Crane and mill operators start, inch and reverse large motors all day, often from a DC control supply. They need a three-pole industrial contactor with a DC coil. It stands in a locked indoor cubicle, in dusty air up to 40 °C, without a fan, and may be open gear. Their electricians must be able to inspect worn main contacts and renew them on site with hand tools, leaving the motor cables connected. If the coil supply fails, the contactor must open by itself. Frame and moving ironwork must be earthed.

The maker is a switchgear works building 2,000 a year. Assembly is by hand, and its moulds have no side cores.

| Subject | Target or limit |
|---|---|
| Motor circuit | 160 A, 380 V, 50 Hz, 75 kW; AC-3 and AC-4 to IEC 60947-4-1 |
| Duty | 1,000 cycles an hour; 2.5 million in all |
| Fault | 10 kA prospective, behind 200 A fuses |
| Coil | 220 V DC, 45 W at most; closes at 85% voltage with the coil at 120 °C |
| Signalling contacts | two that close and two that open, 10 A; the closed ones break before the others make |
| Fixing | two M12 bolts, 350 mm apart, on two uprights |
| Room, ready for service | 420 mm wide, 260 mm along the uprights, 230 mm deep, of which 80 mm may lie behind the uprights' front face |
| Mass | 11 kg at most |
| Main cables | 70 mm² with M8 lugs; a fitter's pull of 150 N on any one terminal |
| Insulation, main poles to each other and to frame | 5.5 mm through air, 6.3 mm along surfaces |

# The design

**What governs the design**

Three demands pull against each other. Frequent inching needs a wide contact gap and firm contacts. The coil has only 45 W and must still close when hot and at 187 V. The whole must hang from two bolts in a depth of 230 mm.

**1. Contacts in open air**

Vacuum bottles would contain the arc neatly, but an electrician cannot inspect or renew the contacts inside them. I use copper contacts in air under removable arc chutes.

**2. One rocking shaft, with the magnet beside the poles**

A straight-lift carrier would put the magnet behind the contacts. With the magnet and chutes sized below, the stack is foot 8, core 108, pole disc 5, armature 6, gap 11, overtravel 3 and chute 88: 229 mm before any carrier or insulation. That fills the depth.

The bolts are 350 mm apart and three poles need about 150, so there is width to spare. The magnet goes at the left, the poles in the middle and the signalling contacts at the right. A shaft joins them and turns 10°.

The shaft is 20 x 20 x 2 square steel tube, which gives every part a flat seat. Closed, each contact puts 30.5 N x 84 mm = 2.6 N m on it. The far pole then lags by only about 0.1 mm, against 3.2 mm of overtravel. Nylon plugs in its ends run on steel pins.

**3. A flat bar as the frame**

Everything bolts to a steel bar 380 x 30 x 8. A 150 N pull at the left pole reaches the bar through two bolts and puts 92 N on the left fixing: 92 N x 161 mm on the 24 mm left beside a thread gives 58 MPa in bending. Its fixing slots are open, so it can be hung on started bolts.

**4. Current path and pole pitch**

Finger, fixed contact and blowout coil are 16 x 6 copper: 160 A / 96 mm² = 1.7 A/mm², or 2.8 beside a 6.6 mm bolt hole. Two 35 mm² ropes carry current from the finger to the rear terminal. The tightest place is the front lug's neck, 11.9 x 4, at 3.4 A/mm².

Over its plate screws a pole is 43.2 wide. A pitch of 50 leaves 6.8 mm between neighbours; 48 would leave 4.8 and fail.

The nose rises 14.6 mm as the shaft opens. Less the overtravel, the gap is about 11 mm. Each finger rocks on a pin in open notches. With its spring and braid nut off, it lifts out, and one bolt then frees the fixed contact.

**5. Driving the arc out**

The fixed contact's own conductor is curled round a steel core between two steel pole plates. Motor current thus makes the field that drives the arc, and the field grows with the current. The arc runs along a horn into a slot 4.5 mm wide in the chute, whose walls cool it. A stack of splitter plates would also work, but adds many loose plates that burn under inching.

Each chute is two moulded halves. It unlatches, swings forward and stays open on a wave washer's drag.

**6. A magnet for a weak, hot supply**

The coil has 18,700 turns of 0.224 mm wire, about 1,280 ohm. Cold, it takes 220² / 1,280 = 38 W. At 120 °C and 187 V it passes 0.105 A, or 1,960 ampere-turns.

The core is 35 mm across, 962 mm² of iron. An 8 x 70 yoke alone has 560 mm² and would saturate first. Bending one 14 mm yoke would need about three times the force of an 8 mm one in the same die. Instead, the 6 x 60 angle that carries the magnet lies against the yoke's leg and foot, and brings their section below the bar to 920 mm², holes apart.

A boss on the pole enters an eye in the armature as the contacts touch, where more pull is needed. Core, yoke and armature are annealed after all cutting and bending. I estimate a least reserve of only 7% when hot and mounted on a wall; without annealing it would stall. This is why overtravel stays at 3.2 mm and contact force at touch at 21.5 N.

**7. Letting go**

Only coil current holds the contactor closed. Two brass pins keep the armature 0.5 mm off the pole so that it does not stick. The return spring and contact springs throw the shaft back on to a rubber buffer, which slides in slots to set the contact gap.

**8. Signalling contacts**

A lever on the shaft pushes a plunger 6.4 mm. The closed pairs part after 1.5 mm and the open pairs meet after 4 mm. The block is a separate unit on a shelf of the right bearing bracket.

**9. Insulation and earth**

A moulded base and a moulded shaft insulator separate the poles from each other and from the frame. The plastic bearings would leave shaft and armature unearthed, so a 6 mm² wire bonds the shaft to the bar, which has its own M6 earth bolt.

**Making**

- *Bar, brackets, yoke, angle, armature, lever:* S235, laser-cut, bent where needed, drilled and tapped in jigs. Holes stay clear of bends.
- *Pole plates, finger seats, wire clamps:* DC01, blanked in compound dies and bent where needed, justified by 6,000 to 16,000 pieces a year.
- *Contacts and conductors:* flat copper bar, sawn or bent and drilled. The front lug is laser-cut, bent and brazed to its coil, so it has a lap.
- *Core, pole disc, boss, pins:* bar, cut and turned.
- *Base, insulator, chutes, signalling block:* BMC pressed in hot moulds, with draft, mostly 1°, and no undercuts. Holes across the mould's opening are drilled or closed by a second piece.
- *Coil:* wound on a mandrel, taped through the bore and varnished.

**Bought**

Screws, nuts, steel washers and finger pins are standard. The hinge screw is stainless, because a magnetic one would bridge the two pole plates.

**Assembly**

1. Build each fixed pole with its chute; bolt poles and rear terminals to the base, and the base to the bar.
2. Fit return spring and earth screws.
3. Build the shaft with insulator, fingers, armature and lever; set it on the return spring.
4. Add the left bearing, then the magnet, centred on the armature's eye with a ring gauge.
5. Add the right bearing; its slots set the end play.
6. Connect braids and bond; fit the signalling block.
7. Set gap, overtravel and force; test.

**Check against the brief**

| Target | Verdict |
|---|---|
| 160 A, AC-3 and AC-4 | To be tested, for heating and breaking |
| 1,000 an hour, 2.5 million | To be tested |
| Dusty air at 40 °C, no fan | To be tested: the coil must stay within 120 °C, and dust must not hinder the shaft, plunger or signalling contacts |
| 10 kA behind fuses | To be tested |
| Coil 45 W | Met: 38 W cold |
| Closing at 85%, hot | Not shown: the weakest margin. Before release, work out whether the estimated 7% covers the spread of wire, springs and air gaps, and test a first unit; if it falls short, winding or springs must change |
| Opening when supply fails | To be tested |
| Signalling contacts | Sequence met: 1.5 and 4 mm; 10 A to be tested |
| Fixing | Met: slots for M12 at 350 |
| Room | Met: 380 x 236 x 206, with 69 behind the uprights' face |
| Mass | Met: 9.4 kg, plus 0.2 kg of braid |
| M8 lugs | Met: 9 mm holes |
| 150 N pull | Not shown. The rear terminal's copper sees 150 x 41 / 84 = 73 MPa at its bolt hole, too much for soft copper, so half-hard bar must be specified; the moulded base under it must be proved. So must the front lug sideways: its neck is softened by brazing and relies on a fibre washer. Unbacked, it would see 150 x 27 / 31.7 = 128 MPa and bend; work out what the washer carries, or thicken the lug |
| Insulation | Met: 6.8 mm in air between poles, about 7 to the shaft; about 12 along the shaft insulator |
| Contact renewal | Met: swung forward 90°, the chute stands ahead of the contacts and above the cables, which stay connected |
| Earthing | Met: earth bolt and shaft bond |

The small overtravel leaves little copper to wear before the rest screws need resetting. That stays open: wear at this duty must be measured, and the buyer asked how often the screws may be reset. If that is too seldom, overtravel must grow, and the magnet's pull with it.

design.py (build123d, millimetres) builds the pieces and their assembly, and ends with product, the parts list, where each made piece names the folder of its shop programs. Its other words: bodies: what moves as one, the first standing still; joins: how the copies of a body hold; joints: a tree, each at 0 in the pose drawn; after: joints that move first; holds_by: the pair that keeps a setting, or hand, or load; stops: copies that meet at the end of a range; followers: pushed along until they touch; springs: their two ends; order: each copy with the way it comes from, and how far; show: about six seconds of the product at work; stands: false if it is held, hung or bolted down; mounted: what a wall, door or bench holds; limbs: a latch, tab or flap that bends as part of its piece; yearly: how many are made in a year; spec: the ratings, loads, sizes and flows of such a product; harnesses: wires and cables with their ends, holds and runs, cut to length. Part 1 of 3:

FILE: design.py
"""Three-pole air-break shaft contactor, 160 A, with a DC clapper magnet."""
from math import copysign, cos, radians, sin, tan

from build123d import *


DRAFT, EDGE, PLAY = 1, 0.4, 0.2
CLEAR = {3: 3.4, 4: 4.5, 5: 5.5, 6: 6.6, 8: 9, 10: 11}  # clearance holes
HEX = {4: (7, 2.8, 3.2), 5: (8, 3.5, 4.7), 6: (10, 4, 5.2), 8: (13, 5.3, 6.8), 10: (16, 6.4, 8.4)}  # across flats, head, nut
PAN = {2.9: (5.5, 2.4), 3: (5.6, 2.4), 4: (8, 3.1), 5: (9.5, 3.7)}  # head: across, high
WASHER = {3: (3.2, 7, 0.5), 4: (4.3, 9, 0.8), 5: (5.3, 10, 1), 6: (6.4, 12, 1.6), 8: (8.4, 16, 1.6), 10: (10.5, 20, 2)}  # bore, outside, thick
CAP = {4: (7, 3), 5: (8.5, 4), 6: (10, 5), 8: (13, 6)}  # socket head: across, key
LARGE_WASHER, LOCK_NUT_H = (5.3, 15, 1), 4.2
WAVE_WASHER, WAVE_FITTED = (4.3, 9, 0.8), 0.6
LOCK = {3: (3.4, 6.2, 0.8), 4: (4.4, 7.6, 0.9), 5: (5.4, 9.2, 1.2), 6: (6.5, 11.8, 1.6), 8: (8.5, 14.8, 2), 10: (10.7, 18.1, 2.2)}  # DIN 127 B, pressed flat

# Frame: x from the bar's left end, y from its centre line, z from its top face
BAR_L, BAR_W, BAR_T = 380, 30, 8
FIXING_X, FIXING_PITCH, FIXING_SLOT = 7, 350, 13  # for two M12 bolts on the cubicle's uprights
FIXING_ROOM = 14
EARTH, BOND = (294, -7), (294, 9)  # the installer's earth terminal M6, and the screw of the shaft's bond
BRACKET_T, BRACKET_R, BRACKET_HEEL, BEARING_EAR = 3, 3, 10, 12
BRACKET_MID, BRACKET_BEND = BRACKET_R + BRACKET_T / 2, BRACKET_R + BRACKET_T
LEFT_WALL, RIGHT_WALL = FIXING_X + FIXING_ROOM + BRACKET_T, FIXING_X + FIXING_PITCH - FIXING_ROOM - BRACKET_T  # inner faces of the bearing brackets
LEFT_FOOT_END, LEFT_FOOT_Y = 95, (-15, 22)
RIGHT_FOOT_END, RIGHT_FOOT_Y = 307, (-26, 24)
RIGHT_BOLTS, RIGHT_SLOT = [(318, 7.5), (325, -8)], 3  # the slots set the shaft's end play
SPARE_HOLES, SPARE_D = [(5, 24), (-50, 36.5)], 6  # for an interlock
COLLAR_D, COLLAR_T, PIVOT_HEAD = 16, 2, (14, 1.5)
PIVOT_D, JOURNAL_D, JOURNAL_L = 10, 9.7, 14

# Shaft: y and z from its axis, with the magnet closed
SHAFT_Y, SHAFT_Z, SWING = 15, 45.5, 10
SHAFT_A, SHAFT_WALL, SHAFT_R, END_PLAY = 20, 2, 3, 0.25  # square tube
ACCESS_D = 12  # screws go in through the tube's lower wall and clamp only the upper one
PLUG_FLANGE, PLUG_SEAT, PLUG_L, PLUG_GRIP = 3.5, 3, 10, 0.08
SHAFT_X = (LEFT_WALL + COLLAR_T + END_PLAY + PLUG_FLANGE, RIGHT_WALL - COLLAR_T - END_PLAY - PLUG_FLANGE)
SHAFT_TOP = SHAFT_A / 2
INSULATOR_X, INSULATOR_T, SKIRT, INSULATOR_RIB, RIB_T = (105, 287), 6, 14, 22, 3
INSULATOR_TOP = SHAFT_TOP + INSULATOR_T
LEVER_T, LEVER_W, LEVER_SCREWS = 4, 18, (-5, 5)
LEVER_PATH = [(12, -10), (12, 19, 6), (-20, 25, 6), (-20, 44)]
RETURN_X, RETURN_SEAT, RETURN_SPRING = 278, (-24, 8), (12, 1.3, 38)  # outside, wire, fitted length; 29 N at rest

# Magnet: x and y from the core's axis. Core, yoke and armature are annealed after all cutting and bending
MAGNET_X, MAGNET_Y = 64.5, -90
YOKE_W, YOKE_T, YOKE_R, YOKE_TOE, YOKE_FACE = 70, 8, 10, -32, 45
FOOT_Z, CORE_L = -58, 108
CORE_D, CORE_TAPS = 35, {"top": (8, 20), "foot": (10, 20)}  # size and depth of each thread
DISC_D, DISC_T, BOSS_D, BOSS_T, BOSS_EDGE = 60, 5, 27, 6, 1
POLE_Z = FOOT_Z + CORE_L + DISC_T
COIL_D, COIL_END_D, COIL_EDGE, COIL_BELLY = 67, 63, 6, (20, 80)
TAPE_PITCH, TAPE_LAP = 8, (2, 0.25)  # radius and depth of the groove between two laps
WINDING_D, WINDING_BORE, WINDING_EDGE, WRAP_END, COIL_BORE = 61.5, 37, 4.5, 3, 35.6
COIL_PAD_D, COIL_PAD_T, SQUEEZE = 52, 3, 0.2  # a rubber ring under the pole disc clamps the coil
COIL_L = CORE_L - COIL_PAD_T * (1 - SQUEEZE)
COIL_TURNS, COIL_WIRE = 18700, 0.224  # 220 V DC, 38 W cold, copper in 61% of the winding
LABEL_W, LABEL_Z, LABEL_T, LABEL_ANGLE = 16, (-37, -2), 0.5, -80
TAG_T, TAG_W, TAG_H, TAG_END, TAG_SCREW, TAG_Z, TAG_ANGLE = 1.5, 12, 5.5, 46, 40.5, 13, 57
TAG_FOOT = (TAG_W - 4 * TAG_T, 20)  # wide, long; under the tape
TAG_BARRIER, LEAD = 0.6, (2, 6)  # glass tape between each foot and the turns; width and soldered length of the sleeved lead
YOKE_BACK, YOKE_TOP = YOKE_FACE + YOKE_T, POLE_Z - 0.3  # the armature lands on the pole, never on the yoke
YOKE_BOLTS, STOP_BOLT_Z, ANGLE_BOLT_Z = (-16, 16), 37, -30
YOKE_TAPS = [(x, z) for z in (STOP_BOLT_Z, ANGLE_BOLT_Z) for x in YOKE_BOLTS]
ANGLE_T, ANGLE_W, ANGLE_R, ANGLE_TOE, ANGLE_FORK = 6, 60, 8, -8, 26
FOOT_BOLT_Y, FOOT_SLOT = -5, 3  # in its slots the magnet is centred on the armature's eye by a ring gauge
CHEEK_GAP, CHEEK_Z, CHEEK_TOP, CHEEK_HALF, CHEEK_KNEE = 77, (22, POLE_Z - 0.5), 100, 12, 68
LIP_W, LIP_L = 56, 18  # the stop bracket's lip widens the yoke's pole face under the armature
ARMATURE_NOSE, ARMATURE_T, ARMATURE_Y = 70, 6, (-140, 12)
ARMATURE_W = 74  # wider behind its eye, where it carries the flux
ARMATURE_EYE, EYE_LEAD, ARMATURE_BOLTS = 29, 0.2, (-16, 16)  # the eye swings down over the pole boss
EYE_Y = MAGNET_Y - SHAFT_Y - EYE_LEAD
EYE_SINK = 31  # countersunk from below, so the pull keeps rising as the boss enters
KEY_HOLE_Y, KEY_HOLE_D = -22.5, 17  # the magnet's foot bolts and their key go down through the armature
RESIDUAL_X, RESIDUAL_D, RESIDUAL_HEAD, RESIDUAL_TAIL = 23, 4, 7, (6, 1.2)  # brass rivets that keep the armature from sticking
RESIDUAL_GAP = SHAFT_Z + SHAFT_TOP - POLE_Z
RESIDUAL_SPOTS = [(side * RESIDUAL_X, MAGNET_Y - SHAFT_Y) for side in (-1, 1)]
BUFFER_D, BUFFER_BORE, BUFFER_TUBE_BORE, BUFFER_ARM, BUFFER_SLOT = 15, 10, 6, -81, 8

# Poles: x from a pole's middle
POLE_PITCH = 50
POLES = [143.5 + k * POLE_PITCH for k in range(3)]
INSULATOR_BOLTS = [POLES[0] + (k - 0.5) * POLE_PITCH for k in range(4)]
BASE_BOLTS = INSULATOR_BOLTS[1:3]
SHAFT_SCREWS = {6: [MAGNET_X + x for x in ARMATURE_BOLTS], 5: INSULATOR_BOLTS + [BOND[0]]}
BAR_TAPS = {8: [(MAGNET_X + x, FOOT_BOLT_Y) for x in YOKE_BOLTS], 6: [(x, 0) for x in BASE_BOLTS] + RIGHT_BOLTS + [EARTH], 5: [BOND]}
BASE_W, BASE_Y, BASE_T, BASE_WALL, BASE_H, BASE_PAD, BASE_SKIRT = 146, (-95, 66), 4, 4, 20, 1.5, 13
SIDE_TOE, BARRIER_SLOPE, PAD_END, BOLT_BOX, BASE_CORNER = -76, 35, -58, 22, (5, 12)
STRIP_W, STRIP_T = 16, 6
EYE = (-89, 22)  # axis of the blowout core
CURL_R, HORN_R, HORN_ANGLE, TAIL_END, UPRIGHT_Y = 10, 17.5, 45, -61, -29
HORN_REACH = HORN_R * tan(radians(HORN_ANGLE / 2))
FOOT_MID, DECK_MID = BASE_T + STRIP_T / 2, EYE[1] + HORN_R
BLOWOUT_PATH = [(TAIL_END, EYE[1] + CURL_R), (EYE[0] - CURL_R, EYE[1] + CURL_R, CURL_R), (EYE[0] - CURL_R, FOOT_MID, EYE[1] - FOOT_MID),
                (UPRIGHT_Y, FOOT_MID, 1.5 * STRIP_T), (UPRIGHT_Y, DECK_MID, 1.5 * STRIP_T), (EYE[0] - HORN_REACH, DECK_MID, HORN_R),
                (EYE[0] - HORN_REACH - (HORN_REACH + 1) * cos(radians(HORN_ANGLE)), DECK_MID - (HORN_REACH + 1) * sin(radians(HORN_ANGLE)))]
DECK_Z, FRONT_BOLT_Y = DECK_MID + STRIP_T / 2, -79
CONTACT_Y, CONTACT_T, CONTACT_NOSE, CONTACT_BOLT_Y = (-79.5, -37), 6, 30, -45
BLOCK_SCREW = (-44, 29)
BLOCK_Y, BLOCK_BOLT_Y, BLOCK_TAP, BLOCK_RELIEF = (-56, -38), -50, 15, 3
BLOCK_Z = BASE_T + STRIP_T
BLOCK_H = DECK_Z - STRIP_T - BLOCK_Z
BLOWOUT_CORE_D, SLEEVE_D, SLEEVE_BORE = 10, 12, 10.2
FLANGE_D, FLANGE_BORE, FLANGE_T, SPACER_D, SPACER_L = 26, 12.2, 1, 15, 6
LUG_WASHER_D, LUG_WASHER_T = 19, 2
LUG_T, LUG_W, LUG_LAP, LUG_HOLE, LUG_TIP, LUG_SLOPE, LUG_HOLE_D = 4, 18, 14, (-116, 15.5), 11, 8, 9  # for a cable lug M8
PLATE_T, PLATE_GAP = 1.5, 30.4
PLATE_X = PLATE_GAP / 2 + PLATE_T
PLATE = [(-28, 21, 6), (-28, 84, 30), (-48, 112, 16), (-77, 112, 18), (-101.5, 61, 6), (-95, 54.5, 1.5), (-113.5, 54.5, 7),
         (-101, 10.5, 13), (-66, 10.5, 11), (-66, 27, 10), (-79, 38, 8), (-75, 53, 6), (-61, 47, 8), (-57, 21, 6)]
PLATE_HOLE, PLATE_HOLE_D, HINGE = (-53.5, 40), 4, (-103, 47.5)
HINGE_SLOT, HINGE_SLOT_ANGLE, HINGE_BOSS_D = 10, 100, 10  # unlatched and swung forward, the chute lifts out with its screw
REAR_W, REAR_Y, BRAID_BOLT_Y, REAR_BOLT_Y, REAR_HOLE_Y = 20, (22, 108), 30, 56, 97  # for a cable lug M8
BRAID_END_Y, BRAID_END_T, BRAID_HEAD_ROOM = (-8, 15), 4, 13  # y from its bolt
ROPE_X, ROPE_L = 5.2, 103  # the loop stays ahead of the socket on the cable's bolt

# Arc chutes
CHUTE_HALF, FIN_HALF, CROWN_HALF, SLOT_HALF, CHAMBER_HALF = 15, 7, 9, 2.25, 11.8
LEDGE_Z, SLOT_Z, CROWN_Y, MOUTH_Z = 54, 72, -28, 42.5
CHUTE = [(-109, 32, 10), (-114.5, 124, 50), (-3, 130.5, 12), (-3, 56, 10), (-34, BLOCK_Z + BLOCK_H, 6), (BLOCK_Y[0] - 2, BLOCK_Z + BLOCK_H, 20), (-85, 32, 20)]
SHOULDER_ROOT = [(-108, 50), (-107, 120, 45), (-30, 124, 12), (2, 103), (2, 20), (-108, 20)]
SHOULDER_TOP = [(-107.5, 50), (-78, 117, 24), (-30, 119, 12), (1, 100), (1, 21), (-107.5, 21)]
CHAMBER_ROOT = [(-120, 20), (-120, MOUTH_Z), (-96, MOUTH_Z), (-97, 113, 38), (-30, 114, 12), (8, 109), (8, 20)]
CHAMBER_TOP = [(-119, 21), (-119, MOUTH_Z - 0.3), (-95.5, MOUTH_Z - 0.3), (-73, 110, 20), (-31, 112, 12), (7, 90), (7, 21)]
CATCH, CATCH_D, CATCH_BORE, CATCH_L = (-12, 117.5), 8, 4.4, 10.5
LATCH_T, LATCH_W, LATCH_EYE, LATCH_L, LATCH_TIP, LATCH_ANGLE, RIVET_PITCH = 0.5, 11, 10, 55, 14, 39, 16
RIVET_D, RIVET_HEAD, RIVET_SINK = 3, (4.5, 1.5), 4.6
RIVETS = [(CATCH[0] - s * cos(radians(LATCH_ANGLE)), CATCH[1] - s * sin(radians(LATCH_ANGLE))) for s in (LATCH_L, LATCH_L - RIVET_PITCH)]

# Moving contacts, on the shaft
SEAT_T, SEAT_GAP, SEAT_Y, SEAT_H, SEAT_NOSE_Y, SEAT_NOSE_W = 2, 16.4, (-27, 25), 16, -39, 12
STUD_Y, ROCKER_Y, FINGER_BOLT_Y, ROCKER_D, ROCKER_L = -20, 19, 10, 3, 22
REST_Y, REST_H, REST_SCREW_L = -34, 6, 16  # this screw sets the overtravel; it stands ahead of the spring, so the pivot is always pressed down
FINGER_T, FINGER_R, FINGER_SLOPE, FINGER_TOE, NOSE_Y, OVERTRAVEL = 6, 11, 35, 14, -84, 3.2
FINGER_Z = INSULATOR_TOP + SEAT_T + REST_H
FINGER_MID = FINGER_Z + FINGER_T / 2
NOSE_Z = DECK_Z + CONTACT_T - SHAFT_Z - OVERTRAVEL + FINGER_T / 2 - FINGER_R * (1 / cos(radians(FINGER_SLOPE)) - 1)
FINGER_PATH = [(SEAT_Y[1], FINGER_MID), (NOSE_Y + (FINGER_MID - NOSE_Z) / tan(radians(FINGER_SLOPE)), FINGER_MID, FINGER_R), (NOSE_Y, NOSE_Z, FINGER_R),
               (NOSE_Y - FINGER_TOE * cos(radians(FINGER_SLOPE)), NOSE_Z + FINGER_TOE * sin(radians(FINGER_SLOPE)))]
CONTACT_SPRING = (12, 1.6, 15)  # 21.5 N at the contact as it touches, 30.5 N closed
CUP_D, CUP_BORE, CUP_H, CUP_FLOOR = 15, 12.5, 5, 1.5
CUP_PROFILE = [(CLEAR[5] / 2, 0), (CUP_D / 2, 0, 1), (CUP_D / 2, CUP_H), (CUP_BORE / 2, CUP_H), (CUP_BORE / 2, CUP_FLOOR), (CLEAR[5] / 2, CUP_FLOOR)]
CUP_Z = FINGER_Z + FINGER_T + CONTACT_SPRING[2] + CUP_FLOOR

# Auxiliary block: from the top of its shelf, between its screws; the plunger runs toward -y
AUX_AT, AUX_TILT, AUX_SCREWS = (315, -52, 58.5), 6, (-16.5, 16.5)
SHELF_X, SHELF_Y, SHELF_KNEES = -28, (-20, 28), (-30, -16)
PEDESTAL_W, PEDESTAL_L, PEDESTAL_T, NECK_W, NECK_L, FLOOR_Z = 43, 28, 3.5, 25, 24, 9
NECK_SLOT = (16, 1.5)
BOX_Y, BOX_HALF, FACE_HALF, FACE_L, BOX_TOP = (-44, 39.5), 16.5, 19.5, 11, 45
BOX_WALL, ROOM_HALF, WAIST = 3, 13.4, 6
EAR_X, EAR_L, EAR_Z, PILLAR_X = 29.5, 8, 36, 23.5
AUX_PITCH = 18
ROWS = [(k - 1.5) * AUX_PITCH for k in range(4)]  # two closed pairs in front, two open pairs behind
COVER_T, COVER_SCREWS, RIDGE, TAB_W, TAB_T, TAB_SINK = 3, (-8.7, 8.7), (7.5, 4.5), 15, 3, 12.4
COVER_Z = BOX_TOP - COVER_T
PLUNGER_D, PLUNGER_Z, PLUNGER_END, PLUNGER_PLAY, STROKE = 10, 32, 48, 0.4, 8
HEEL_Y, HEEL_HALF, HEEL_Z, HEEL_TOP, TROUGH_END = (2, 6), 4.8, 12.5, 24, -21
BRIDGE_L, BRIDGE_W, BRIDGE_NECK, BRIDGE_T, WINDOW_H = 25, 7, 5, 1, 5.3
TIP_D, TIP_T, TIP_X, TONGUE_W, AUX_GAP, AUX_WIPE = 4, 1, 10.3, 5, 4, 1.5  # the tongues keep 5.5 from the next bridge's spring
BLADE_T, BLADE_W, BLADE_R, BLADE_SEAT, BLADE_LEG, POSTS = 2, 6, 1.6, 40, 24.5, (16.5, 26.5)
STAKED = (7.5, 6)  # the leg's end under its ear: wide, long
PAD_Z, PAD_Y, PAD_HALF, PAD_WING, WING_ANGLE = 54, (3, 11.5), 5.5, 4, 65
PAD_SCREW = sum(PAD_Y) / 2
CLAMP_T, CLAMP_WING = 1, 7
CLAMP_HALF = PAD_HALF - (BLADE_T + CLAMP_T) / 2 * tan(radians(WING_ANGLE / 2)) - PLAY / 2
CLOSED_SPRING, OPEN_SPRING = (4.5, 0.45, 6.5), (4.5, 0.45, 6.5 + AUX_WIPE)
PIP = (3.2, 1)
PLUNGER_SPRING, PLUNGER_SPRING_Z = (8, 0.8, HEEL_Y[0] - TROUGH_END), 16.3
TOUCH = BLADE_T / 2 + 2 * TIP_T + BRIDGE_T / 2
BRIDGES = [y - TOUCH for y in ROWS[:2]] + [y + TOUCH + AUX_GAP for y in ROWS[2:]]
WINDOW_L = BRIDGE_T + OPEN_SPRING[2]
WINDOWS = [y + BRIDGE_T / 2 + AUX_WIPE - WINDOW_L / 2 for y in BRIDGES[:2]] + [y - BRIDGE_T / 2 + WINDOW_L / 2 for y in BRIDGES[2:]]

SHAFT = Pos(0, SHAFT_Y, SHAFT_Z) * Rot(-SWING, 0, 0)
MAGNET = Pos(MAGNET_X, MAGNET_Y, 0)
TAGS = [Rot(0, 0, -90 + side * TAG_ANGLE) * Pos(0, 0, TAG_Z - FOOT_Z) for side in (-1, 1)]
AUX = Pos(AUX_AT) * Rot(-AUX_TILT, 0, 0)
BUFFER_AT = (SHAFT * Pos(MAGNET_X, BUFFER_ARM, SHAFT_TOP + ARMATURE_T + BUFFER_D / 2)).position
RETURN_AT = (SHAFT * Pos(RETURN_X, *RETURN_SEAT)).position
WORLD = Pos(0, 0, -FOOT_Z + YOKE_T + WASHER[10][2] + LOCK[10][2] + HEX[10][1])
ALONG_Y = Plane.XZ  # sketches in x and z; offsets run toward -y
ON_END = (Align.CENTER, Align.CENTER, Align.MIN)
HANGING = (Align.CENTER, Align.CENTER, Align.MAX)


def outline(corners):
    """A face from its corners (a, b) or (a, b, radius)."""
    points, arcs, edges = [Vector(*c[:2]) for c in corners], [], []
    for corner, before, p, after in zip(corners, points[-1:] + points, points, points[1:] + points):
        back, on, r = (before - p).normalized(), (after - p).normalized(), sum(corner[2:])
        half = radians(back.get_angle(on)) / 2
        arcs.append((p + back * (r / tan(half)), p + (back + on).normalized() * (r / sin(half) - r), p + on * (r / tan(half))))
    for (_, _, last), (start, middle, end) in zip(arcs[-1:] + arcs, arcs):
        if (start - last).length > 1e-6:
            edges.append(Edge.make_line(last, start))
        if (end - start).length > 1e-6:
            edges.append(Edge.make_three_point_arc(start, middle, end))
    face = Face(Wire(edges))
    return face if face.normal_at().Z > 0 else -face


def band(path, thickness):
    """The section of a bent strip, from the corners and radii of its centre line."""
    points = [Vector(*c[:2]) for c in path]
    ways = [(b - a).normalized() for a, b in zip(points, points[1:])]
    sides = {1: [], -1: []}
    for corner, p, a, b in zip(path, points, ways[:1] + ways, ways + ways[-1:]):
        for side, row in sides.items():
            q = p + Vector(-(a + b).Y, (a + b).X) * (side * thickness / 2 / (1 + a.dot(b)))
            row.append((q.X, q.Y, *(r - side * copysign(thickness / 2, a.cross(b).Z) for r in corner[2:])))
    return outline(sides[1] + sides[-1][::-1])


def oblong(a, b, radius=0):
    """A rectangle between the limits a and b."""
    return outline([(a[0], b[0], radius), (a[1], b[0], radius), (a[1], b[1], radius), (a[0], b[1], radius)])


def about(middle, width):
    return middle - width / 2, middle + width / 2


def prism(face, plane, start, end, taper=0, mode=Mode.ADD):
    """Extrudes a face between two offsets of a plane; a taper narrows it toward the end."""
    face = plane.offset(start) * face
    extrude(face if end > start else -face, abs(end - start), taper=taper, mode=mode)


def pad(x, y, start, end, radius=0, mode=Mode.ADD):
    """A moulded block or pocket along z, drafted toward its end."""
    prism(oblong(x, y, radius), Plane.XY, start, end, DRAFT, mode)


def holes(plane, spots, diameter, depth=None):
    """Holes square to a plane: through all, or blind."""
    with Locations(*[plane.location * Pos(*spot) for spot in spots]):
        Cylinder(diameter / 2, depth or 2 * BAR_L, align=HANGING if depth else Align.CENTER, mode=Mode.SUBTRACT)


def cored(plane, spots, diameter, depth):
    """Moulded holes that widen from a plane upward."""
    with Locations(*[plane.location * Pos(*spot) for spot in spots]):
        Cone(diameter / 2, diameter / 2 + depth * tan(radians(0.6 * DRAFT)), depth, align=ON_END, mode=Mode.SUBTRACT)


def spot(frame, *point):
    return (frame * Pos(*point)).position


def ring(bore, outside, height, edge=0):
    with BuildPart() as part:
        Cylinder(outside / 2, height, align=ON_END)
        if edge:
            chamfer(part.edges().filter_by(GeomType.CIRCLE), edge)
        holes(Plane.XY, [(0, 0)], bore)
    return part.part


def turned(corners):
    with BuildPart() as part:
        revolve(Plane.XZ * outline(corners), Axis.Z)
    return part.part


# Frame

def make_bar():
    with BuildPart() as bar:
        with BuildSketch():
            add(oblong((0, BAR_L), about(0, BAR_W), 2))
            with Locations((0, 0), Location((FIXING_X + FIXING_PITCH, FIXING_X), 90)):
                SlotCenterToCenter(2 * FIXING_X, FIXING_SLOT, mode=Mode.SUBTRACT)
        extrude(amount=-BAR_T)
        for size, spots in BAR_TAPS.items():
            holes(Plane.XY, spots, size)
        holes(Plane.XY, [(RETURN_X, RETURN_AT.Y)], CLEAR[5])
    return bar.part


def bearing_wall(front, rear):
    """A bracket's wall from its bend, up the back, to the ear round the pivot."""
    return [(front, BRACKET_BEND), (rear, BRACKET_BEND), (rear, BRACKET_HEEL), (SHAFT_Y + BEARING_EAR + 1, SHAFT_Z + BEARING_EAR, BEARING_EAR)]


def make_left_bracket():
    x, (front, rear) = LEFT_WALL - BRACKET_T / 2, LEFT_FOOT_Y
    with BuildPart() as bracket:
        prism(band([(LEFT_FOOT_END, BRACKET_T / 2), (x, BRACKET_T / 2, BRACKET_MID), (x, BRACKET_BEND + 1)], BRACKET_T), ALONG_Y, -rear, -front)
        wall = [*bearing_wall(front, rear), (SHAFT_Y - 9, SHAFT_Z + BEARING_EAR, BEARING_EAR), (front, BRACKET_HEEL)]
        prism(outline(wall), Plane.YZ, LEFT_WALL - BRACKET_T, LEFT_WALL)
        holes(Plane.YZ, [(SHAFT_Y, SHAFT_Z)], PIVOT_D)
        holes(Plane.XY, BAR_TAPS[8], CLEAR[8])
    return bracket.part


def make_right_bracket():
    """Bearing bracket and shelf of the auxiliary block in one."""
    x, (front, rear) = RIGHT_WALL + BRACKET_T / 2, RIGHT_FOOT_Y
    shelf_front, shelf_rear = (tuple(spot(AUX, 0, y, -BRACKET_BEND))[1:] for y in SHELF_Y)
    knee_front, knee_rear = (tuple(spot(AUX, 0, y, z))[1:] for y, z in zip(SHELF_Y, SHELF_KNEES))
    with BuildPart() as bracket:
        prism(band([(RIGHT_FOOT_END, BRACKET_T / 2), (x, BRACKET_T / 2, BRACKET_MID), (x, BRACKET_BEND + 1)], BRACKET_T), ALONG_Y, -rear, -front)
        fillet(bracket.edges().filter_by(Axis.Z).group_by(Axis.X)[0], 5)
        wall = [*bearing_wall(front, rear), (SHAFT_Y - 11, SHAFT_Z + BEARING_EAR, BEARING_EAR), (SHAFT_Y - 14, knee_rear[1], 4),
                (*knee_rear, 4), shelf_rear, shelf_front, (*knee_front, 8), (front, BRACKET_HEEL, 3)]
        prism(outline(wall), Plane.YZ, RIGHT_WALL, RIGHT_WALL + BRACKET_T)
        shelf = [(SHELF_X, -BRACKET_T / 2), (x - AUX_AT[0], -BRACKET_T / 2, BRACKET_MID), (x - AUX_AT[0], -BRACKET_BEND - 1)]
        prism(band(shelf, BRACKET_T), Plane(AUX * ALONG_Y.location), -SHELF_Y[1], -SHELF_Y[0])
        holes(Plane.YZ, [(SHAFT_Y, SHAFT_Z)], PIVOT_D)
        holes(Plane.YZ, SPARE_HOLES, SPARE_D)
        holes(Plane(AUX), [(x, 0) for x in AUX_SCREWS], 4, BRACKET_T)
        with BuildSketch():
            with Locations(*RIGHT_BOLTS):
                SlotCenterToCenter(RIGHT_SLOT, CLEAR[6])
        extrude(amount=BRACKET_T, mode=Mode.SUBTRACT)
    return bracket.part


def pivot_profile(tail):
    journal, top = JOURNAL_D / 2, COLLAR_T + JOURNAL_L
    return [*tail, (COLLAR_D / 2, 0), (COLLAR_D / 2, COLLAR_T), (journal, COLLAR_T), (journal, top - 1), (journal - 1, top), (0, top)]


def make_pivot_pin():
    """With its tail riveted over the bracket."""
    r, end = PIVOT_HEAD[0] / 2, -BRACKET_T - PIVOT_HEAD[1]
    return turned(pivot_profile([(0, end), (r, end, 0.8), (r, -BRACKET_T), (PIVOT_D / 2, -BRACKET_T), (PIVOT_D / 2, 0)]))


# Shaft

def make_shaft():
    with BuildPart() as shaft:
        with BuildSketch(Plane.YZ.offset(SHAFT_X[0])):
            RectangleRounded(SHAFT_A, SHAFT_A, SHAFT_R)
            RectangleRounded(SHAFT_A - 2 * SHAFT_WALL, SHAFT_A - 2 * SHAFT_WALL, SHAFT_R - SHAFT_WALL, mode=Mode.SUBTRACT)
        extrude(amount=SHAFT_X[1] - SHAFT_X[0])
        for size, places in SHAFT_SCREWS.items():
            holes(Plane.XY, [(x, 0) for x in places], CLEAR[size])
            holes(Plane.XY, [(x, 0) for x in places], ACCESS_D, SHAFT_A)
        holes(ALONG_Y, [(AUX_AT[0], z) for z in LEVER_SCREWS], CLEAR[4])
    return shaft.part


def make_bearing_plug():
    flange, body = about(0, SHAFT_A), about(0, SHAFT_A - 2 * SHAFT_WALL + PLUG_GRIP)
    with BuildPart() as plug:
        pad(flange, flange, 0, -PLUG_FLANGE, SHAFT_R)
        prism(oblong(body, body, 6), Plane.XY, 0, PLUG_SEAT)
        pad(body, body, PLUG_SEAT, PLUG_L, 6)
        holes(Plane.XY, [(0, 0)], PIVOT_D)
        cored(Plane.XY.offset(PLUG_SEAT), [(0, 0)], PIVOT_D, PLUG_L)
    return plug.part


def make_shaft_insulator():
    inner, (left, right) = SHAFT_TOP + PLAY, INSULATOR_X
    cheek = SEAT_GAP / 2 + SEAT_T + PLAY
    with BuildPart() as insulator:
        plan = [(left, SKIRT), (left, -SKIRT)]
        for x in POLES:
            plan += [(x - cheek, -SKIRT), (x - cheek, SEAT_NOSE_Y, 2), (x + cheek, SEAT_NOSE_Y, 2), (x + cheek, -SKIRT)]
        plan += [(2 * RETURN_X - right, -SKIRT), (2 * RETURN_X - right, RETURN_SEAT[0] - 9, 6), (right, RETURN_SEAT[0] - 9, 6), (right, SKIRT)]
        for x in POLES[::-1]:
            plan += [(x + cheek, SKIRT), (x + cheek, SEAT_Y[1], 2), (x - cheek, SEAT_Y[1], 2), (x - cheek, SKIRT)]
        prism(outline(plan), Plane.XY, SHAFT_TOP, INSULATOR_TOP, DRAFT)
        pad(INSULATOR_X, (-SKIRT, -inner), SHAFT_TOP, 1)
        pad(INSULATOR_X, (inner, SKIRT), SHAFT_TOP, -SHAFT_TOP - 2)
        edge = SKIRT - INSULATOR_T * tan(radians(DRAFT))
        ends = [left + SKIRT - edge, *[x + side * cheek for x in POLES for side in (-1, 1)], right - SKIRT + edge]
        for a, b in zip(ends[::2], ends[1::2]):  # walls that locate the seats and lengthen the creepage
            wall = [(a, -edge), (b, -edge), (b, edge), (b - RIB_T, edge), (b - RIB_T, RIB_T - edge), (a + RIB_T, RIB_T - edge), (a + RIB_T, edge), (a, edge)]
            prism(outline(wall), Plane.XY, INSULATOR_TOP, INSULATOR_RIB, DRAFT)
        with BuildPart() as boss:  # seat of the return spring, level at rest
            with Locations((RETURN_X, RETURN_SEAT[0], SHAFT_TOP)):
                Cone(7, 7.5, 5, align=HANGING)
            split(bisect_by=Plane(Pos(RETURN_X, *RETURN_SEAT) * Rot(SWING, 0, 0)))
            with Locations((RETURN_X, RETURN_SEAT[0], SHAFT_TOP)):
                Cone(2.5, 4, 5, align=HANGING)
        cored(Plane.XY.offset(SHAFT_TOP), [(x, STUD_Y) for x in POLES] + [(x, 0) for x in INSULATOR_BOLTS], CLEAR[5], INSULATOR_T)
    return insulator.part


def armature_blank():
    """The armature before its eye is countersunk."""
    front, rear = ARMATURE_Y
    side = [(ARMATURE_NOSE / 2, front, 2), (ARMATURE_W / 2, EYE_Y - ARMATURE_EYE / 2), (ARMATURE_W / 2, rear, 2)]
    with BuildPart() as armature:
        prism(outline(side + [(-x, *rest) for x, *rest in side[::-1]]), Plane.XY, 0, ARMATURE_T)
        holes(Plane.XY, [(0, EYE_Y)], ARMATURE_EYE)
        holes(Plane.XY, [(x, KEY_HOLE_Y) for x in YOKE_BOLTS], KEY_HOLE_D)
        holes(Plane.XY, [(x, 0) for x in ARMATURE_BOLTS], 6)
        holes(Plane.XY, RESIDUAL_SPOTS, RESIDUAL_D)
    return armature.part


def make_armature():
    blank = armature_blank()
    with BuildPart() as armature:
        add(blank)
        with Locations(Plane((0, EYE_Y, 0), z_dir=DOWN)):
            CounterSinkHole(ARMATURE_EYE / 2, EYE_SINK / 2, counter_sink_angle=90)
    return armature.part


def residual_profile(tail):
    return [(0, -RESIDUAL_GAP), (RESIDUAL_HEAD / 2, -RESIDUAL_GAP), (RESIDUAL_HEAD / 2, 0), *tail]


def make_residual_pin():
    """With its tail riveted over the armature."""
    r, tail, top = RESIDUAL_D / 2, RESIDUAL_TAIL[0] / 2, ARMATURE_T + RESIDUAL_TAIL[1]
    return turned(residual_profile([(r, 0), (r, ARMATURE_T), (tail, ARMATURE_T), (tail, top, 0.5), (0, top)]))


def make_auxiliary_lever():
    with BuildPart() as lever:
        prism(band(LEVER_PATH, LEVER_T), Plane.YZ, *about(0, LEVER_W))
        holes(ALONG_Y, [(0, z) for z in LEVER_SCREWS], 4)
    return lever.part


# Magnet

def make_yoke():
    foot, back = FOOT_Z - YOKE_T / 2, YOKE_FACE + YOKE_T / 2
    with BuildPart() as yoke:
        prism(band([(YOKE_TOE, foot), (back, foot, YOKE_R + YOKE_T / 2), (back, YOKE_TOP)], YOKE_T), Plane.YZ, *about(0, YOKE_W))
        fillet(yoke.edges().filter_by(Axis.Z).group_by(Axis.Y)[0], 2)
        holes(Plane.XY, [(0, 0)], CLEAR[10])
        holes(ALONG_Y, YOKE_TAPS, 8)
    return yoke.part


def make_yoke_angle():
    """Carries the magnet on the bar, and doubles the yoke's leg and foot, which alone would saturate."""
    top, wall, toe, r = BRACKET_T + ANGLE_T / 2, YOKE_BACK + ANGLE_T / 2, FOOT_Z - YOKE_T - ANGLE_T / 2, ANGLE_R + ANGLE_T / 2
    with BuildPart() as angle:
        prism(band([(BAR_W / 2 - MAGNET_Y, top), (wall, top, r), (wall, toe, r), (ANGLE_TOE, toe)], ANGLE_T), Plane.YZ, *about(0, ANGLE_W))
        with BuildSketch():
            with Locations(*[(x, FOOT_BOLT_Y - MAGNET_Y) for x in YOKE_BOLTS]):
                SlotCenterToCenter(FOOT_SLOT, CLEAR[8], rotation=90)
            with Locations((0, ANGLE_TOE)):  # forked round the core's bolt
                SlotCenterToCenter(-2 * ANGLE_TOE, ANGLE_FORK, rotation=90)
        extrude(amount=CORE_L, both=True, mode=Mode.SUBTRACT)
        holes(ALONG_Y, [(x, ANGLE_BOLT_Z) for x in YOKE_BOLTS], CLEAR[8])
    return angle.part


def make_stop_bracket():
    x, web, root = (CHEEK_GAP + BRACKET_T) / 2, YOKE_BACK + BRACKET_T / 2, YOKE_BACK - BRACKET_R
    y, (low, high) = BUFFER_AT.Y - MAGNET_Y, CHEEK_Z
    front, rear = y - CHEEK_HALF, y + CHEEK_HALF
    cheek = [(root, low), (root, high), (rear, high), (rear, CHEEK_TOP, 11), (front, CHEEK_TOP, 11), (front, CHEEK_KNEE, 10), (y + 2, high, 10), (y + 2, low, 3)]
    with BuildPart() as bracket:
        prism(band([(-x, root - 1), (-x, web, BRACKET_MID), (x, web, BRACKET_MID), (x, root - 1)], BRACKET_T), Plane.XY, low, high)
        for side in (-1, 1):
            prism(outline(cheek), Plane.YZ, *about(side * x, BRACKET_T))
        root_z, lip_z = high - BRACKET_BEND, high - BRACKET_T / 2
        with BuildSketch(ALONG_Y.offset(-YOKE_BACK)):  # frees the lip, with a relief at each side
            add(oblong(about(0, LIP_W), (root_z, high)))
            with Locations(*[(side * (LIP_W + BRACKET_T) / 2, high) for side in (-1, 1)]):
                SlotCenterToCenter(2 * BRACKET_BEND + 1, BRACKET_T, rotation=90)
        extrude(amount=-BRACKET_T, mode=Mode.SUBTRACT)
        prism(band([(web, root_z - 1), (web, lip_z, BRACKET_MID), (YOKE_BACK + LIP_L, lip_z)], BRACKET_T), Plane.YZ, *about(0, LIP_W))
        with BuildSketch(Plane.YZ):  # the slots set the contact gap
            with Locations((y, BUFFER_AT.Z + BUFFER_SLOT / 4)):
                SlotCenterToCenter(BUFFER_SLOT, CLEAR[5], rotation=90)
        extrude(amount=CHEEK_GAP, both=True, mode=Mode.SUBTRACT)
        holes(ALONG_Y, [(x, STOP_BOLT_Z) for x in YOKE_BOLTS], CLEAR[8])
    return bracket.part


def make_buffer():
    return ring(BUFFER_BORE, BUFFER_D, CHEEK_GAP)


def make_buffer_tube():
    return ring(BUFFER_TUBE_BORE, BUFFER_BORE, CHEEK_GAP)


def make_core():
    with BuildPart() as core:
        Cylinder(CORE_D / 2, CORE_L, align=ON_END)
        chamfer(core.edges().filter_by(GeomType.CIRCLE), EDGE)
        holes(Plane.XY.offset(CORE_L), [(0, 0)], *CORE_TAPS["top"])
        holes(-Plane.XY, [(0, 0)], *CORE_TAPS["foot"])
    return core.part


def make_pole_disc():
    return ring(CLEAR[8], DISC_D, DISC_T, EDGE)


def make_pole_boss():
    """Enters the armature's eye as the contacts touch, which adds pull; its clearance hole lets it be centred."""
    r = BOSS_D / 2
    return turned([(CLEAR[8] / 2, 0), (r - EDGE, 0), (r, EDGE), (r, BOSS_T - BOSS_EDGE), (r - BOSS_EDGE, BOSS_T), (CLEAR[8] / 2, BOSS_T)])


def make_coil_pad():
    return ring(COIL_BORE, COIL_PAD_D, COIL_PAD_T)


def make_winding():
    """With its two leads, which alone touch the terminals."""
    r, bore, top = WINDING_D / 2, WINDING_BORE / 2, COIL_L - WRAP_END
    with BuildPart() as winding:
        revolve(Plane.XZ * outline([(bore, WRAP_END), (r, WRAP_END, WINDING_EDGE), (r, top, WINDING_EDGE), (bore, top)]), Axis.Z)
        with Locations(*[tag * Pos(r, 0, -TAG_FOOT[1]) for tag in TAGS]):
            Box(2 * TAG_BARRIER, *LEAD, align=ON_END)
    return winding.part


def make_coil_wrap():
    """Varnished tape all round the winding, through its bore too, and both under and over the feet of its terminals."""
    winding, terminal = make_winding(), make_coil_terminal()
    r, end, (low, high), (lap_r, lap_depth) = COIL_D / 2, COIL_END_D / 2, COIL_BELLY, TAPE_LAP
    with BuildPart() as wrap:
        revolve(Plane.XZ * outline([(COIL_BORE / 2, 0), (end, 0, COIL_EDGE), (r, low), (r, high), (end, COIL_L, COIL_EDGE), (COIL_BORE / 2, COIL_L)]), Axis.Z)
        with Locations(*[(0, 0, z) for z in range(low + TAPE_PITCH // 2, high, TAPE_PITCH)]):
            Torus(r + lap_r - lap_depth, lap_r, mode=Mode.SUBTRACT)
        add(winding, mode=Mode.SUBTRACT)
        with Locations(*TAGS):
            add(terminal, mode=Mode.SUBTRACT)
    return wrap.part


def make_coil_terminal():
    foot, side, mid = WINDING_D / 2 + TAG_BARRIER + TAG_T / 2, (TAG_W - TAG_T) / 2, TAG_T / 2
    with BuildPart() as terminal:
        prism(band([(foot, -TAG_FOOT[1]), (foot, mid, 1.5 * TAG_T), (TAG_SCREW, mid)], TAG_T), ALONG_Y, *about(0, TAG_FOOT[0]))
        prism(band([(-side, TAG_H), (-side, mid, 1.5 * TAG_T), (side, mid, 1.5 * TAG_T), (side, TAG_H)], TAG_T), Plane.YZ, COIL_D / 2 + TAG_T, TAG_END)
        holes(Plane.XY, [(TAG_SCREW, 0)], 3)
    return terminal.part


def make_coil_label():
    r = COIL_D / 2
    with BuildPart() as label:
        revolve(Plane.XZ * oblong((r, r + LABEL_T), LABEL_Z), Axis.Z, LABEL_W / radians(r))
    return label.part


# Fixed poles

def make_pole_base():
    """Sits on the bar between two skirts; x from the middle pole."""
    half, (front, rear), poles = BASE_W / 2, BASE_Y, [x - POLES[1] for x in POLES]
    wall_y, between = -BAR_W / 2 - PLAY, about(0, POLE_PITCH)
    with BuildPart() as base:
        side = [(half - BASE_CORNER[0], front, 4), (half, front + BASE_CORNER[1], 10), (half, BAR_W / 2 + 6, 3), (half - 8, BAR_W / 2 + 6), (half - 8, rear, 4)]
        prism(outline(side + [(-x, *rest) for x, *rest in side[::-1]]), Plane.XY, 0, BASE_T, DRAFT)
        for y in ((wall_y - BASE_WALL, wall_y), (-wall_y, BASE_WALL - wall_y)):
            pad(about(0, BASE_W - 2), y, 0, -BASE_SKIRT)
            pad(about(0, BASE_W - 2), y, BASE_T, BASE_H - 1)
        for x in (x for middle in between for x in about(middle, BOLT_BOX)):  # ribs that carry the poles' load across the bar
            pad(about(x, BASE_WALL), (wall_y - 1, 1 - wall_y), BASE_T, BASE_H - 2)
        for x, toe in [(x, front + 2) for x in between] + [(x, SIDE_TOE) for x in about(0, BASE_W - BASE_WALL - 1)]:
            with BuildPart():  # barriers that slope down to the front
                pad(about(x, BASE_WALL), (toe, wall_y - 1), BASE_T, BASE_H)
                split(bisect_by=Plane((0, toe, BASE_T + 1), z_dir=(0, sin(radians(BARRIER_SLOPE)), -cos(radians(BARRIER_SLOPE)))))
        for x in between:
            pad(about(x, BASE_WALL), (1 - wall_y, rear - 1), BASE_T, BASE_H)
        channel = (-STRIP_W / 2 - FLANGE_T - LUG_T - PLAY, STRIP_W / 2 + PLAY)
        lands = [BASE_CORNER[0] + 1 - half, *[x + edge for x in poles for edge in channel], half - BASE_CORNER[0] - 1]
        for x in zip(lands[::2], lands[1::2]):  # lands that hold each blowout coil and its lug sideways
            pad(x, (front + 0.5, PAD_END), BASE_T, BASE_T + BASE_PAD, 1)
        for x in poles:
            pad(about(x, 22), (front + 1, PAD_END), 0, -BASE_PAD, 3)
            for side in (-1, 1):  # ribs that keep the rear terminal straight
                pad(about(x + side * (REAR_W / 2 + 1.7), 3), (REAR_Y[0] + 20, rear - 3), BASE_T, BASE_T + STRIP_T)
        holes(Plane.XY, [(x, y) for x in poles for y in (FRONT_BOLT_Y, BLOCK_BOLT_Y, REAR_BOLT_Y)] + [(x - POLES[1], 0) for x in BASE_BOLTS], CLEAR[6])
        cored(Plane.XY, [(x, BRAID_BOLT_Y) for x in poles], BRAID_HEAD_ROOM, BASE_T)
    return base.part


def make_blowout_coil():
    """One strip: tail, turn round the core, foot, contact deck and arc horn."""
    with BuildPart() as coil:
        prism(band(BLOWOUT_PATH, STRIP_T), Plane.YZ, *about(0, STRIP_W))
        foot = Plane.XY.offset(BLOCK_Z)
        holes(foot, [(0, FRONT_BOLT_Y)], 6, STRIP_T)
        holes(foot, [(0, BLOCK_BOLT_Y)], CLEAR[6], STRIP_T)
        holes(Plane.XY.offset(DECK_Z), [(0, CONTACT_BOLT_Y)], 6, STRIP_T)
    return coil.part


def make_front_lug():
    """Passes under the core and laps the tail of the blowout coil."""
    x, lap_z = -STRIP_W / 2 - FLANGE_T - LUG_T / 2, EYE[1] + CURL_R - (STRIP_T + LUG_T) / 2
    notch, root, lap = SLEEVE_D / 2 + 0.1, lap_z - 1.5 * LUG_T, (TAIL_END - LUG_LAP, TAIL_END)
    arm = Location(LUG_HOLE, LUG_SLOPE)
    tip_low, tip_high, low, high = (tuple(spot(arm, a, b * LUG_W / 2))[:2] for a, b in ((-LUG_TIP, -1), (-LUG_TIP, 1), (10, -1), (21, 1)))
    blade = [(*tip_low, 2), (*low, 6), (EYE[0] - 6, BASE_T, 6), (lap[1], BASE_T, 3), (lap[1], root), (lap[0], root), (lap[0], root - 1), (EYE[0] + notch, root - 1),
             (EYE[0] + notch, EYE[1] - notch, 4), (EYE[0] - notch, EYE[1] - notch, notch), (EYE[0] - notch, high[1], 2), (*tip_high, 2)]
    with BuildPart() as lug:
        prism(outline(blade), Plane.YZ, *about(x, LUG_T))
        prism(band([(x, root - 1), (x, lap_z, 1.5 * LUG_T), (STRIP_W / 2, lap_z)], LUG_T), ALONG_Y, -lap[1], -lap[0])
        holes(Plane.YZ, [LUG_HOLE], LUG_HOLE_D)
    return lug.part


def make_coil_flange():
    return ring(FLANGE_BORE, FLANGE_D, FLANGE_T)


def make_flange_spacer():
    return ring(FLANGE_BORE, SPACER_D, SPACER_L)


def make_lug_washer():
    """Backs the front lug against a cable's side pull."""
    return ring(FLANGE_BORE, LUG_WASHER_D, LUG_WASHER_T)


def make_fixed_contact():
    """Solid copper like the finger: the wipe keeps both clean, and both are renewed as they burn."""
    (front, rear), slope = CONTACT_Y, CONTACT_T / 2 * tan(radians(CONTACT_NOSE))
    with BuildPart() as contact:
        prism(outline([(rear, 0), (rear, CONTACT_T), (front + slope, CONTACT_T), (front - slope, 0)]), Plane.YZ, *about(0, STRIP_W))
        holes(Plane.XY, [(0, CONTACT_BOLT_Y)], CLEAR[6])
    return contact.part


def make_pole_block():
    """Carries the pole plates, and backs the contact deck against the closing blow."""
    with BuildPart() as block:
        prism(oblong(about(0, PLATE_GAP), BLOCK_Y), Plane.XY, BLOCK_Z, BLOCK_Z + BLOCK_H)
        holes(Plane.XY.offset(BLOCK_Z + BLOCK_TAP), [(0, BLOCK_BOLT_Y)], 6, BLOCK_TAP)
        holes(Plane.XY.offset(BLOCK_Z + BLOCK_H), [(0, CONTACT_BOLT_Y)], CLEAR[6], BLOCK_RELIEF)  # room for the contact bolt's tip
        holes(Plane.YZ, [BLOCK_SCREW], 5)
    return block.part


def make_blowout_core():
    return ring(5, BLOWOUT_CORE_D, PLATE_GAP)


def make_core_sleeve():
    return ring(SLEEVE_BORE, SLEEVE_D, PLATE_GAP)


def make_pole_plate():
    """Counts as a live part of its pole: with latch and screws it keeps 5.5 or more from the next pole and from the frame."""
    with BuildPart() as plate:
        with BuildSketch():
            add(outline(PLATE))
            with Locations(Location(HINGE, HINGE_SLOT_ANGLE) * Pos(HINGE_SLOT / 2, 0)):
                SlotCenterToCenter(HINGE_SLOT, CLEAR[4], mode=Mode.SUBTRACT)
        extrude(amount=PLATE_T)
        holes(Plane.XY, [EYE, BLOCK_SCREW], CLEAR[5])
        holes(Plane.XY, [PLATE_HOLE], PLATE_HOLE_D)
        with Locations(*[(*p, PLATE_T) for p in RIVETS]):
            CounterSinkHole(RIVET_D / 2, RIVET_SINK / 2, counter_sink_angle=90)
    return plate.part


def make_rear_terminal():
    with BuildPart() as terminal:
        prism(oblong(about(0, REAR_W), REAR_Y), Plane.XY, 0, STRIP_T)
        holes(Plane.XY, [(0, BRAID_BOLT_Y), (0, REAR_BOLT_Y)], 6)
        holes(Plane.XY, [(0, REAR_HOLE_Y)], LUG_HOLE_D)
    return terminal.part


def make_braid_end():
    """The braid's ropes are welded on its tail; it is as wide as the finger, and lies between the seat's cheeks."""
    with BuildPart() as end:
        prism(oblong(about(0, STRIP_W), BRAID_END_Y), Plane.XY, 0, BRAID_END_T)
        holes(Plane.XY, [(0, 0)], CLEAR[6])
    return end.part


# Arc chutes

def chute_room():
    """The chamber round the contacts, and the narrow slot that it leads into."""
    with BuildPart() as room:
        loft([Plane.YZ * outline(CHAMBER_ROOT), Plane.YZ.offset(CHAMBER_HALF) * outline(CHAMBER_TOP)], ruled=True)
        prism(oblong((-120, CROWN_Y), (SLOT_Z, 140)), Plane.YZ, 0, SLOT_HALF, DRAFT)
    return room.part


def make_right_chute_half():
    room = chute_room()
    with BuildPart() as half:
        prism(oblong((-120, 5), (15, 140)), Plane.YZ, 0, FIN_HALF)
        loft([Plane.YZ.offset(FIN_HALF) * outline(SHOULDER_ROOT), Plane.YZ.offset(CHUTE_HALF) * outline(SHOULDER_TOP)], ruled=True)
        prism(oblong((-119, -90), (25, LEDGE_Z)), Plane.YZ, FIN_HALF, CHUTE_HALF, DRAFT)
        prism(oblong((CROWN_Y, 4), (95, 139)), Plane.YZ, FIN_HALF, CROWN_HALF, DRAFT)
        prism(outline(CHUTE), Plane.YZ, 0, CHUTE_HALF + 1, DRAFT, Mode.INTERSECT)
        add(room, mode=Mode.SUBTRACT)
        with Locations(Plane.YZ.offset(CHUTE_HALF).location * Pos(HINGE)):  # a wave washer presses the pole plate on this boss, so the chute stays open
            Cylinder(HINGE_BOSS_D / 2, PLATE_GAP - 2 * CHUTE_HALF)
        cored(Plane.YZ, [HINGE], 4.3, PLATE_GAP)
        cored(Plane.YZ, [CATCH], 4.3, CHUTE_HALF)
    return half.part


def make_left_chute_half():
    return mirror(make_right_chute_half(), Plane.YZ)


def make_catch_sleeve():
    return ring(CATCH_BORE, CATCH_D, CATCH_L)


def make_latch():
    """A leaf whose eye springs over the catch sleeve; x from its lower rivet."""
    w, eye = LATCH_W / 2, LATCH_EYE / 2 + 2.5
    side = [(-5, w, 2), (LATCH_L - 16, w, 10), (LATCH_L - 5, eye, 10), (LATCH_L + 5, eye, 8), (LATCH_L + LATCH_TIP, 2.5, 2)]
    with BuildPart() as latch:
        prism(outline(side + [(x, -y, r) for x, y, r in side[::-1]]), Plane.XY, 0, LATCH_T)
        holes(Plane.XY, [(0, 0), (RIVET_PITCH, 0)], RIVET_D)
        holes(Plane.XY, [(LATCH_L, 0)], LATCH_EYE)
    return latch.part


def rivet_profile(tail):
    return [(0, 0), (RIVET_SINK / 2, 0), (RIVET_D / 2, (RIVET_SINK - RIVET_D) / 2), *tail]


def make_latch_rivet():
    """Flush toward the chute, upset over the latch."""
    grip, (d, h) = PLATE_T + LATCH_T, RIVET_HEAD
    return turned(rivet_profile([(RIVET_D / 2, grip), (d / 2, grip), (d / 2, grip + h, 0.5), (0, grip + h)]))


# Moving contacts

def make_finger():
    with BuildPart() as finger:
        prism(band(FINGER_PATH, FINGER_T), Plane.YZ, *about(0, STRIP_W))
        holes(Plane.XY, [(0, FINGER_BOLT_Y)], 6)
        holes(Plane.XY, [(0, REST_Y)], 4)
        holes(Plane.XY, [(0, STUD_Y)], CLEAR[6])  # room to rock
        holes(Plane.YZ, [(ROCKER_Y, FINGER_MID)], ROCKER_D)
    return finger.part

def make_finger_seat():
    """The finger's pin lies in open notches: with its spring off, the finger lifts out and frees the fixed contact."""
    x, floor, top = (SEAT_GAP + SEAT_T) / 2, INSULATOR_TOP + SEAT_T / 2, INSULATOR_TOP + SEAT_H
    with BuildPart() as seat:
        prism(band([(-x, top), (-x, floor, 1.25 * SEAT_T), (x, floor, 1.25 * SEAT_T), (x, top)], SEAT_T), ALONG_Y, -SEAT_Y[1], -SEAT_Y[0])
        fillet(seat.edges().filter_by(Axis.X).group_by(Axis.Z)[-1], 3)
        prism(oblong(about(0, SEAT_NOSE_W), (SEAT_NOSE_Y, STUD_Y), 2), Plane.XY, *about(floor, SEAT_T))  # the rest screw lands here
        holes(Plane.XY, [(0, STUD_Y)], 5.3)
        with BuildSketch(Plane.YZ):
            with Locations((ROCKER_Y, top)):
                SlotCenterToCenter(2 * (top - FINGER_MID), ROCKER_D + PLAY, rotation=90)
        extrude(amount=SEAT_GAP, both=True, mode=Mode.SUBTRACT)
    return seat.part


def make_spring_cup():
    return turned(CUP_PROFILE)


def make_spring(outside, wire, fitted):
    return ring(outside - 2 * wire, outside, fitted)


# Auxiliary block

def pedestal_slot():
    """Cored from below, it opens in the front of the neck."""
    with BuildPart() as slot:
        pad(about(0, NECK_SLOT[0]), (-NECK_L / 2 - 0.1, 4 - NECK_L / 2), 0, PEDESTAL_T + NECK_SLOT[1])
    return slot.part


def make_pedestal():
    slot = pedestal_slot()
    with BuildPart() as pedestal:
        pad(about(0, PEDESTAL_W), about(0, PEDESTAL_L), 0, PEDESTAL_T, 2)
        pad(about(0, NECK_W), about(0, NECK_L), PEDESTAL_T, FLOOR_Z, 2)
        pad(about(0, PEDESTAL_W - 1), about(0, 10), PEDESTAL_T, FLOOR_Z, 3)
        pad(about(0, NECK_W - 6), about(0, NECK_L - 6), FLOOR_Z, PEDESTAL_T, 2, Mode.SUBTRACT)
        add(slot, mode=Mode.SUBTRACT)
        cored(Plane.XY, [(x, 0) for x in AUX_SCREWS], CLEAR[4], FLOOR_Z + 1)
    return pedestal.part


def housing_body():
    """The housing before its pockets."""
    front, rear = BOX_Y
    with BuildPart() as body:
        side = [(FACE_HALF, front, 2), (FACE_HALF, front + FACE_L), (BOX_HALF, front + FACE_L), (BOX_HALF, rear, 2)]
        prism(outline(side + [(-x, *rest) for x, *rest in side[::-1]]), Plane.XY, BOX_TOP, FLOOR_Z, DRAFT)
        fillet(body.edges().group_by(Axis.Z)[0].filter_by(Axis.X).sort_by(Axis.Y)[0], 1)
        pad(about(0, 2 * PILLAR_X), about(0, 14), BOX_TOP, FLOOR_Z, 4)
        for y in ROWS:
            pad(about(0, 2 * EAR_X), about(y, EAR_L), BOX_TOP, EAR_Z, 1)
        for y in (ROWS[0], ROWS[3]):
            pad(about(0, 2 * FACE_HALF + 2), about(y, EAR_L - 1), EAR_Z, FLOOR_Z + 4, 2)
    return body.part
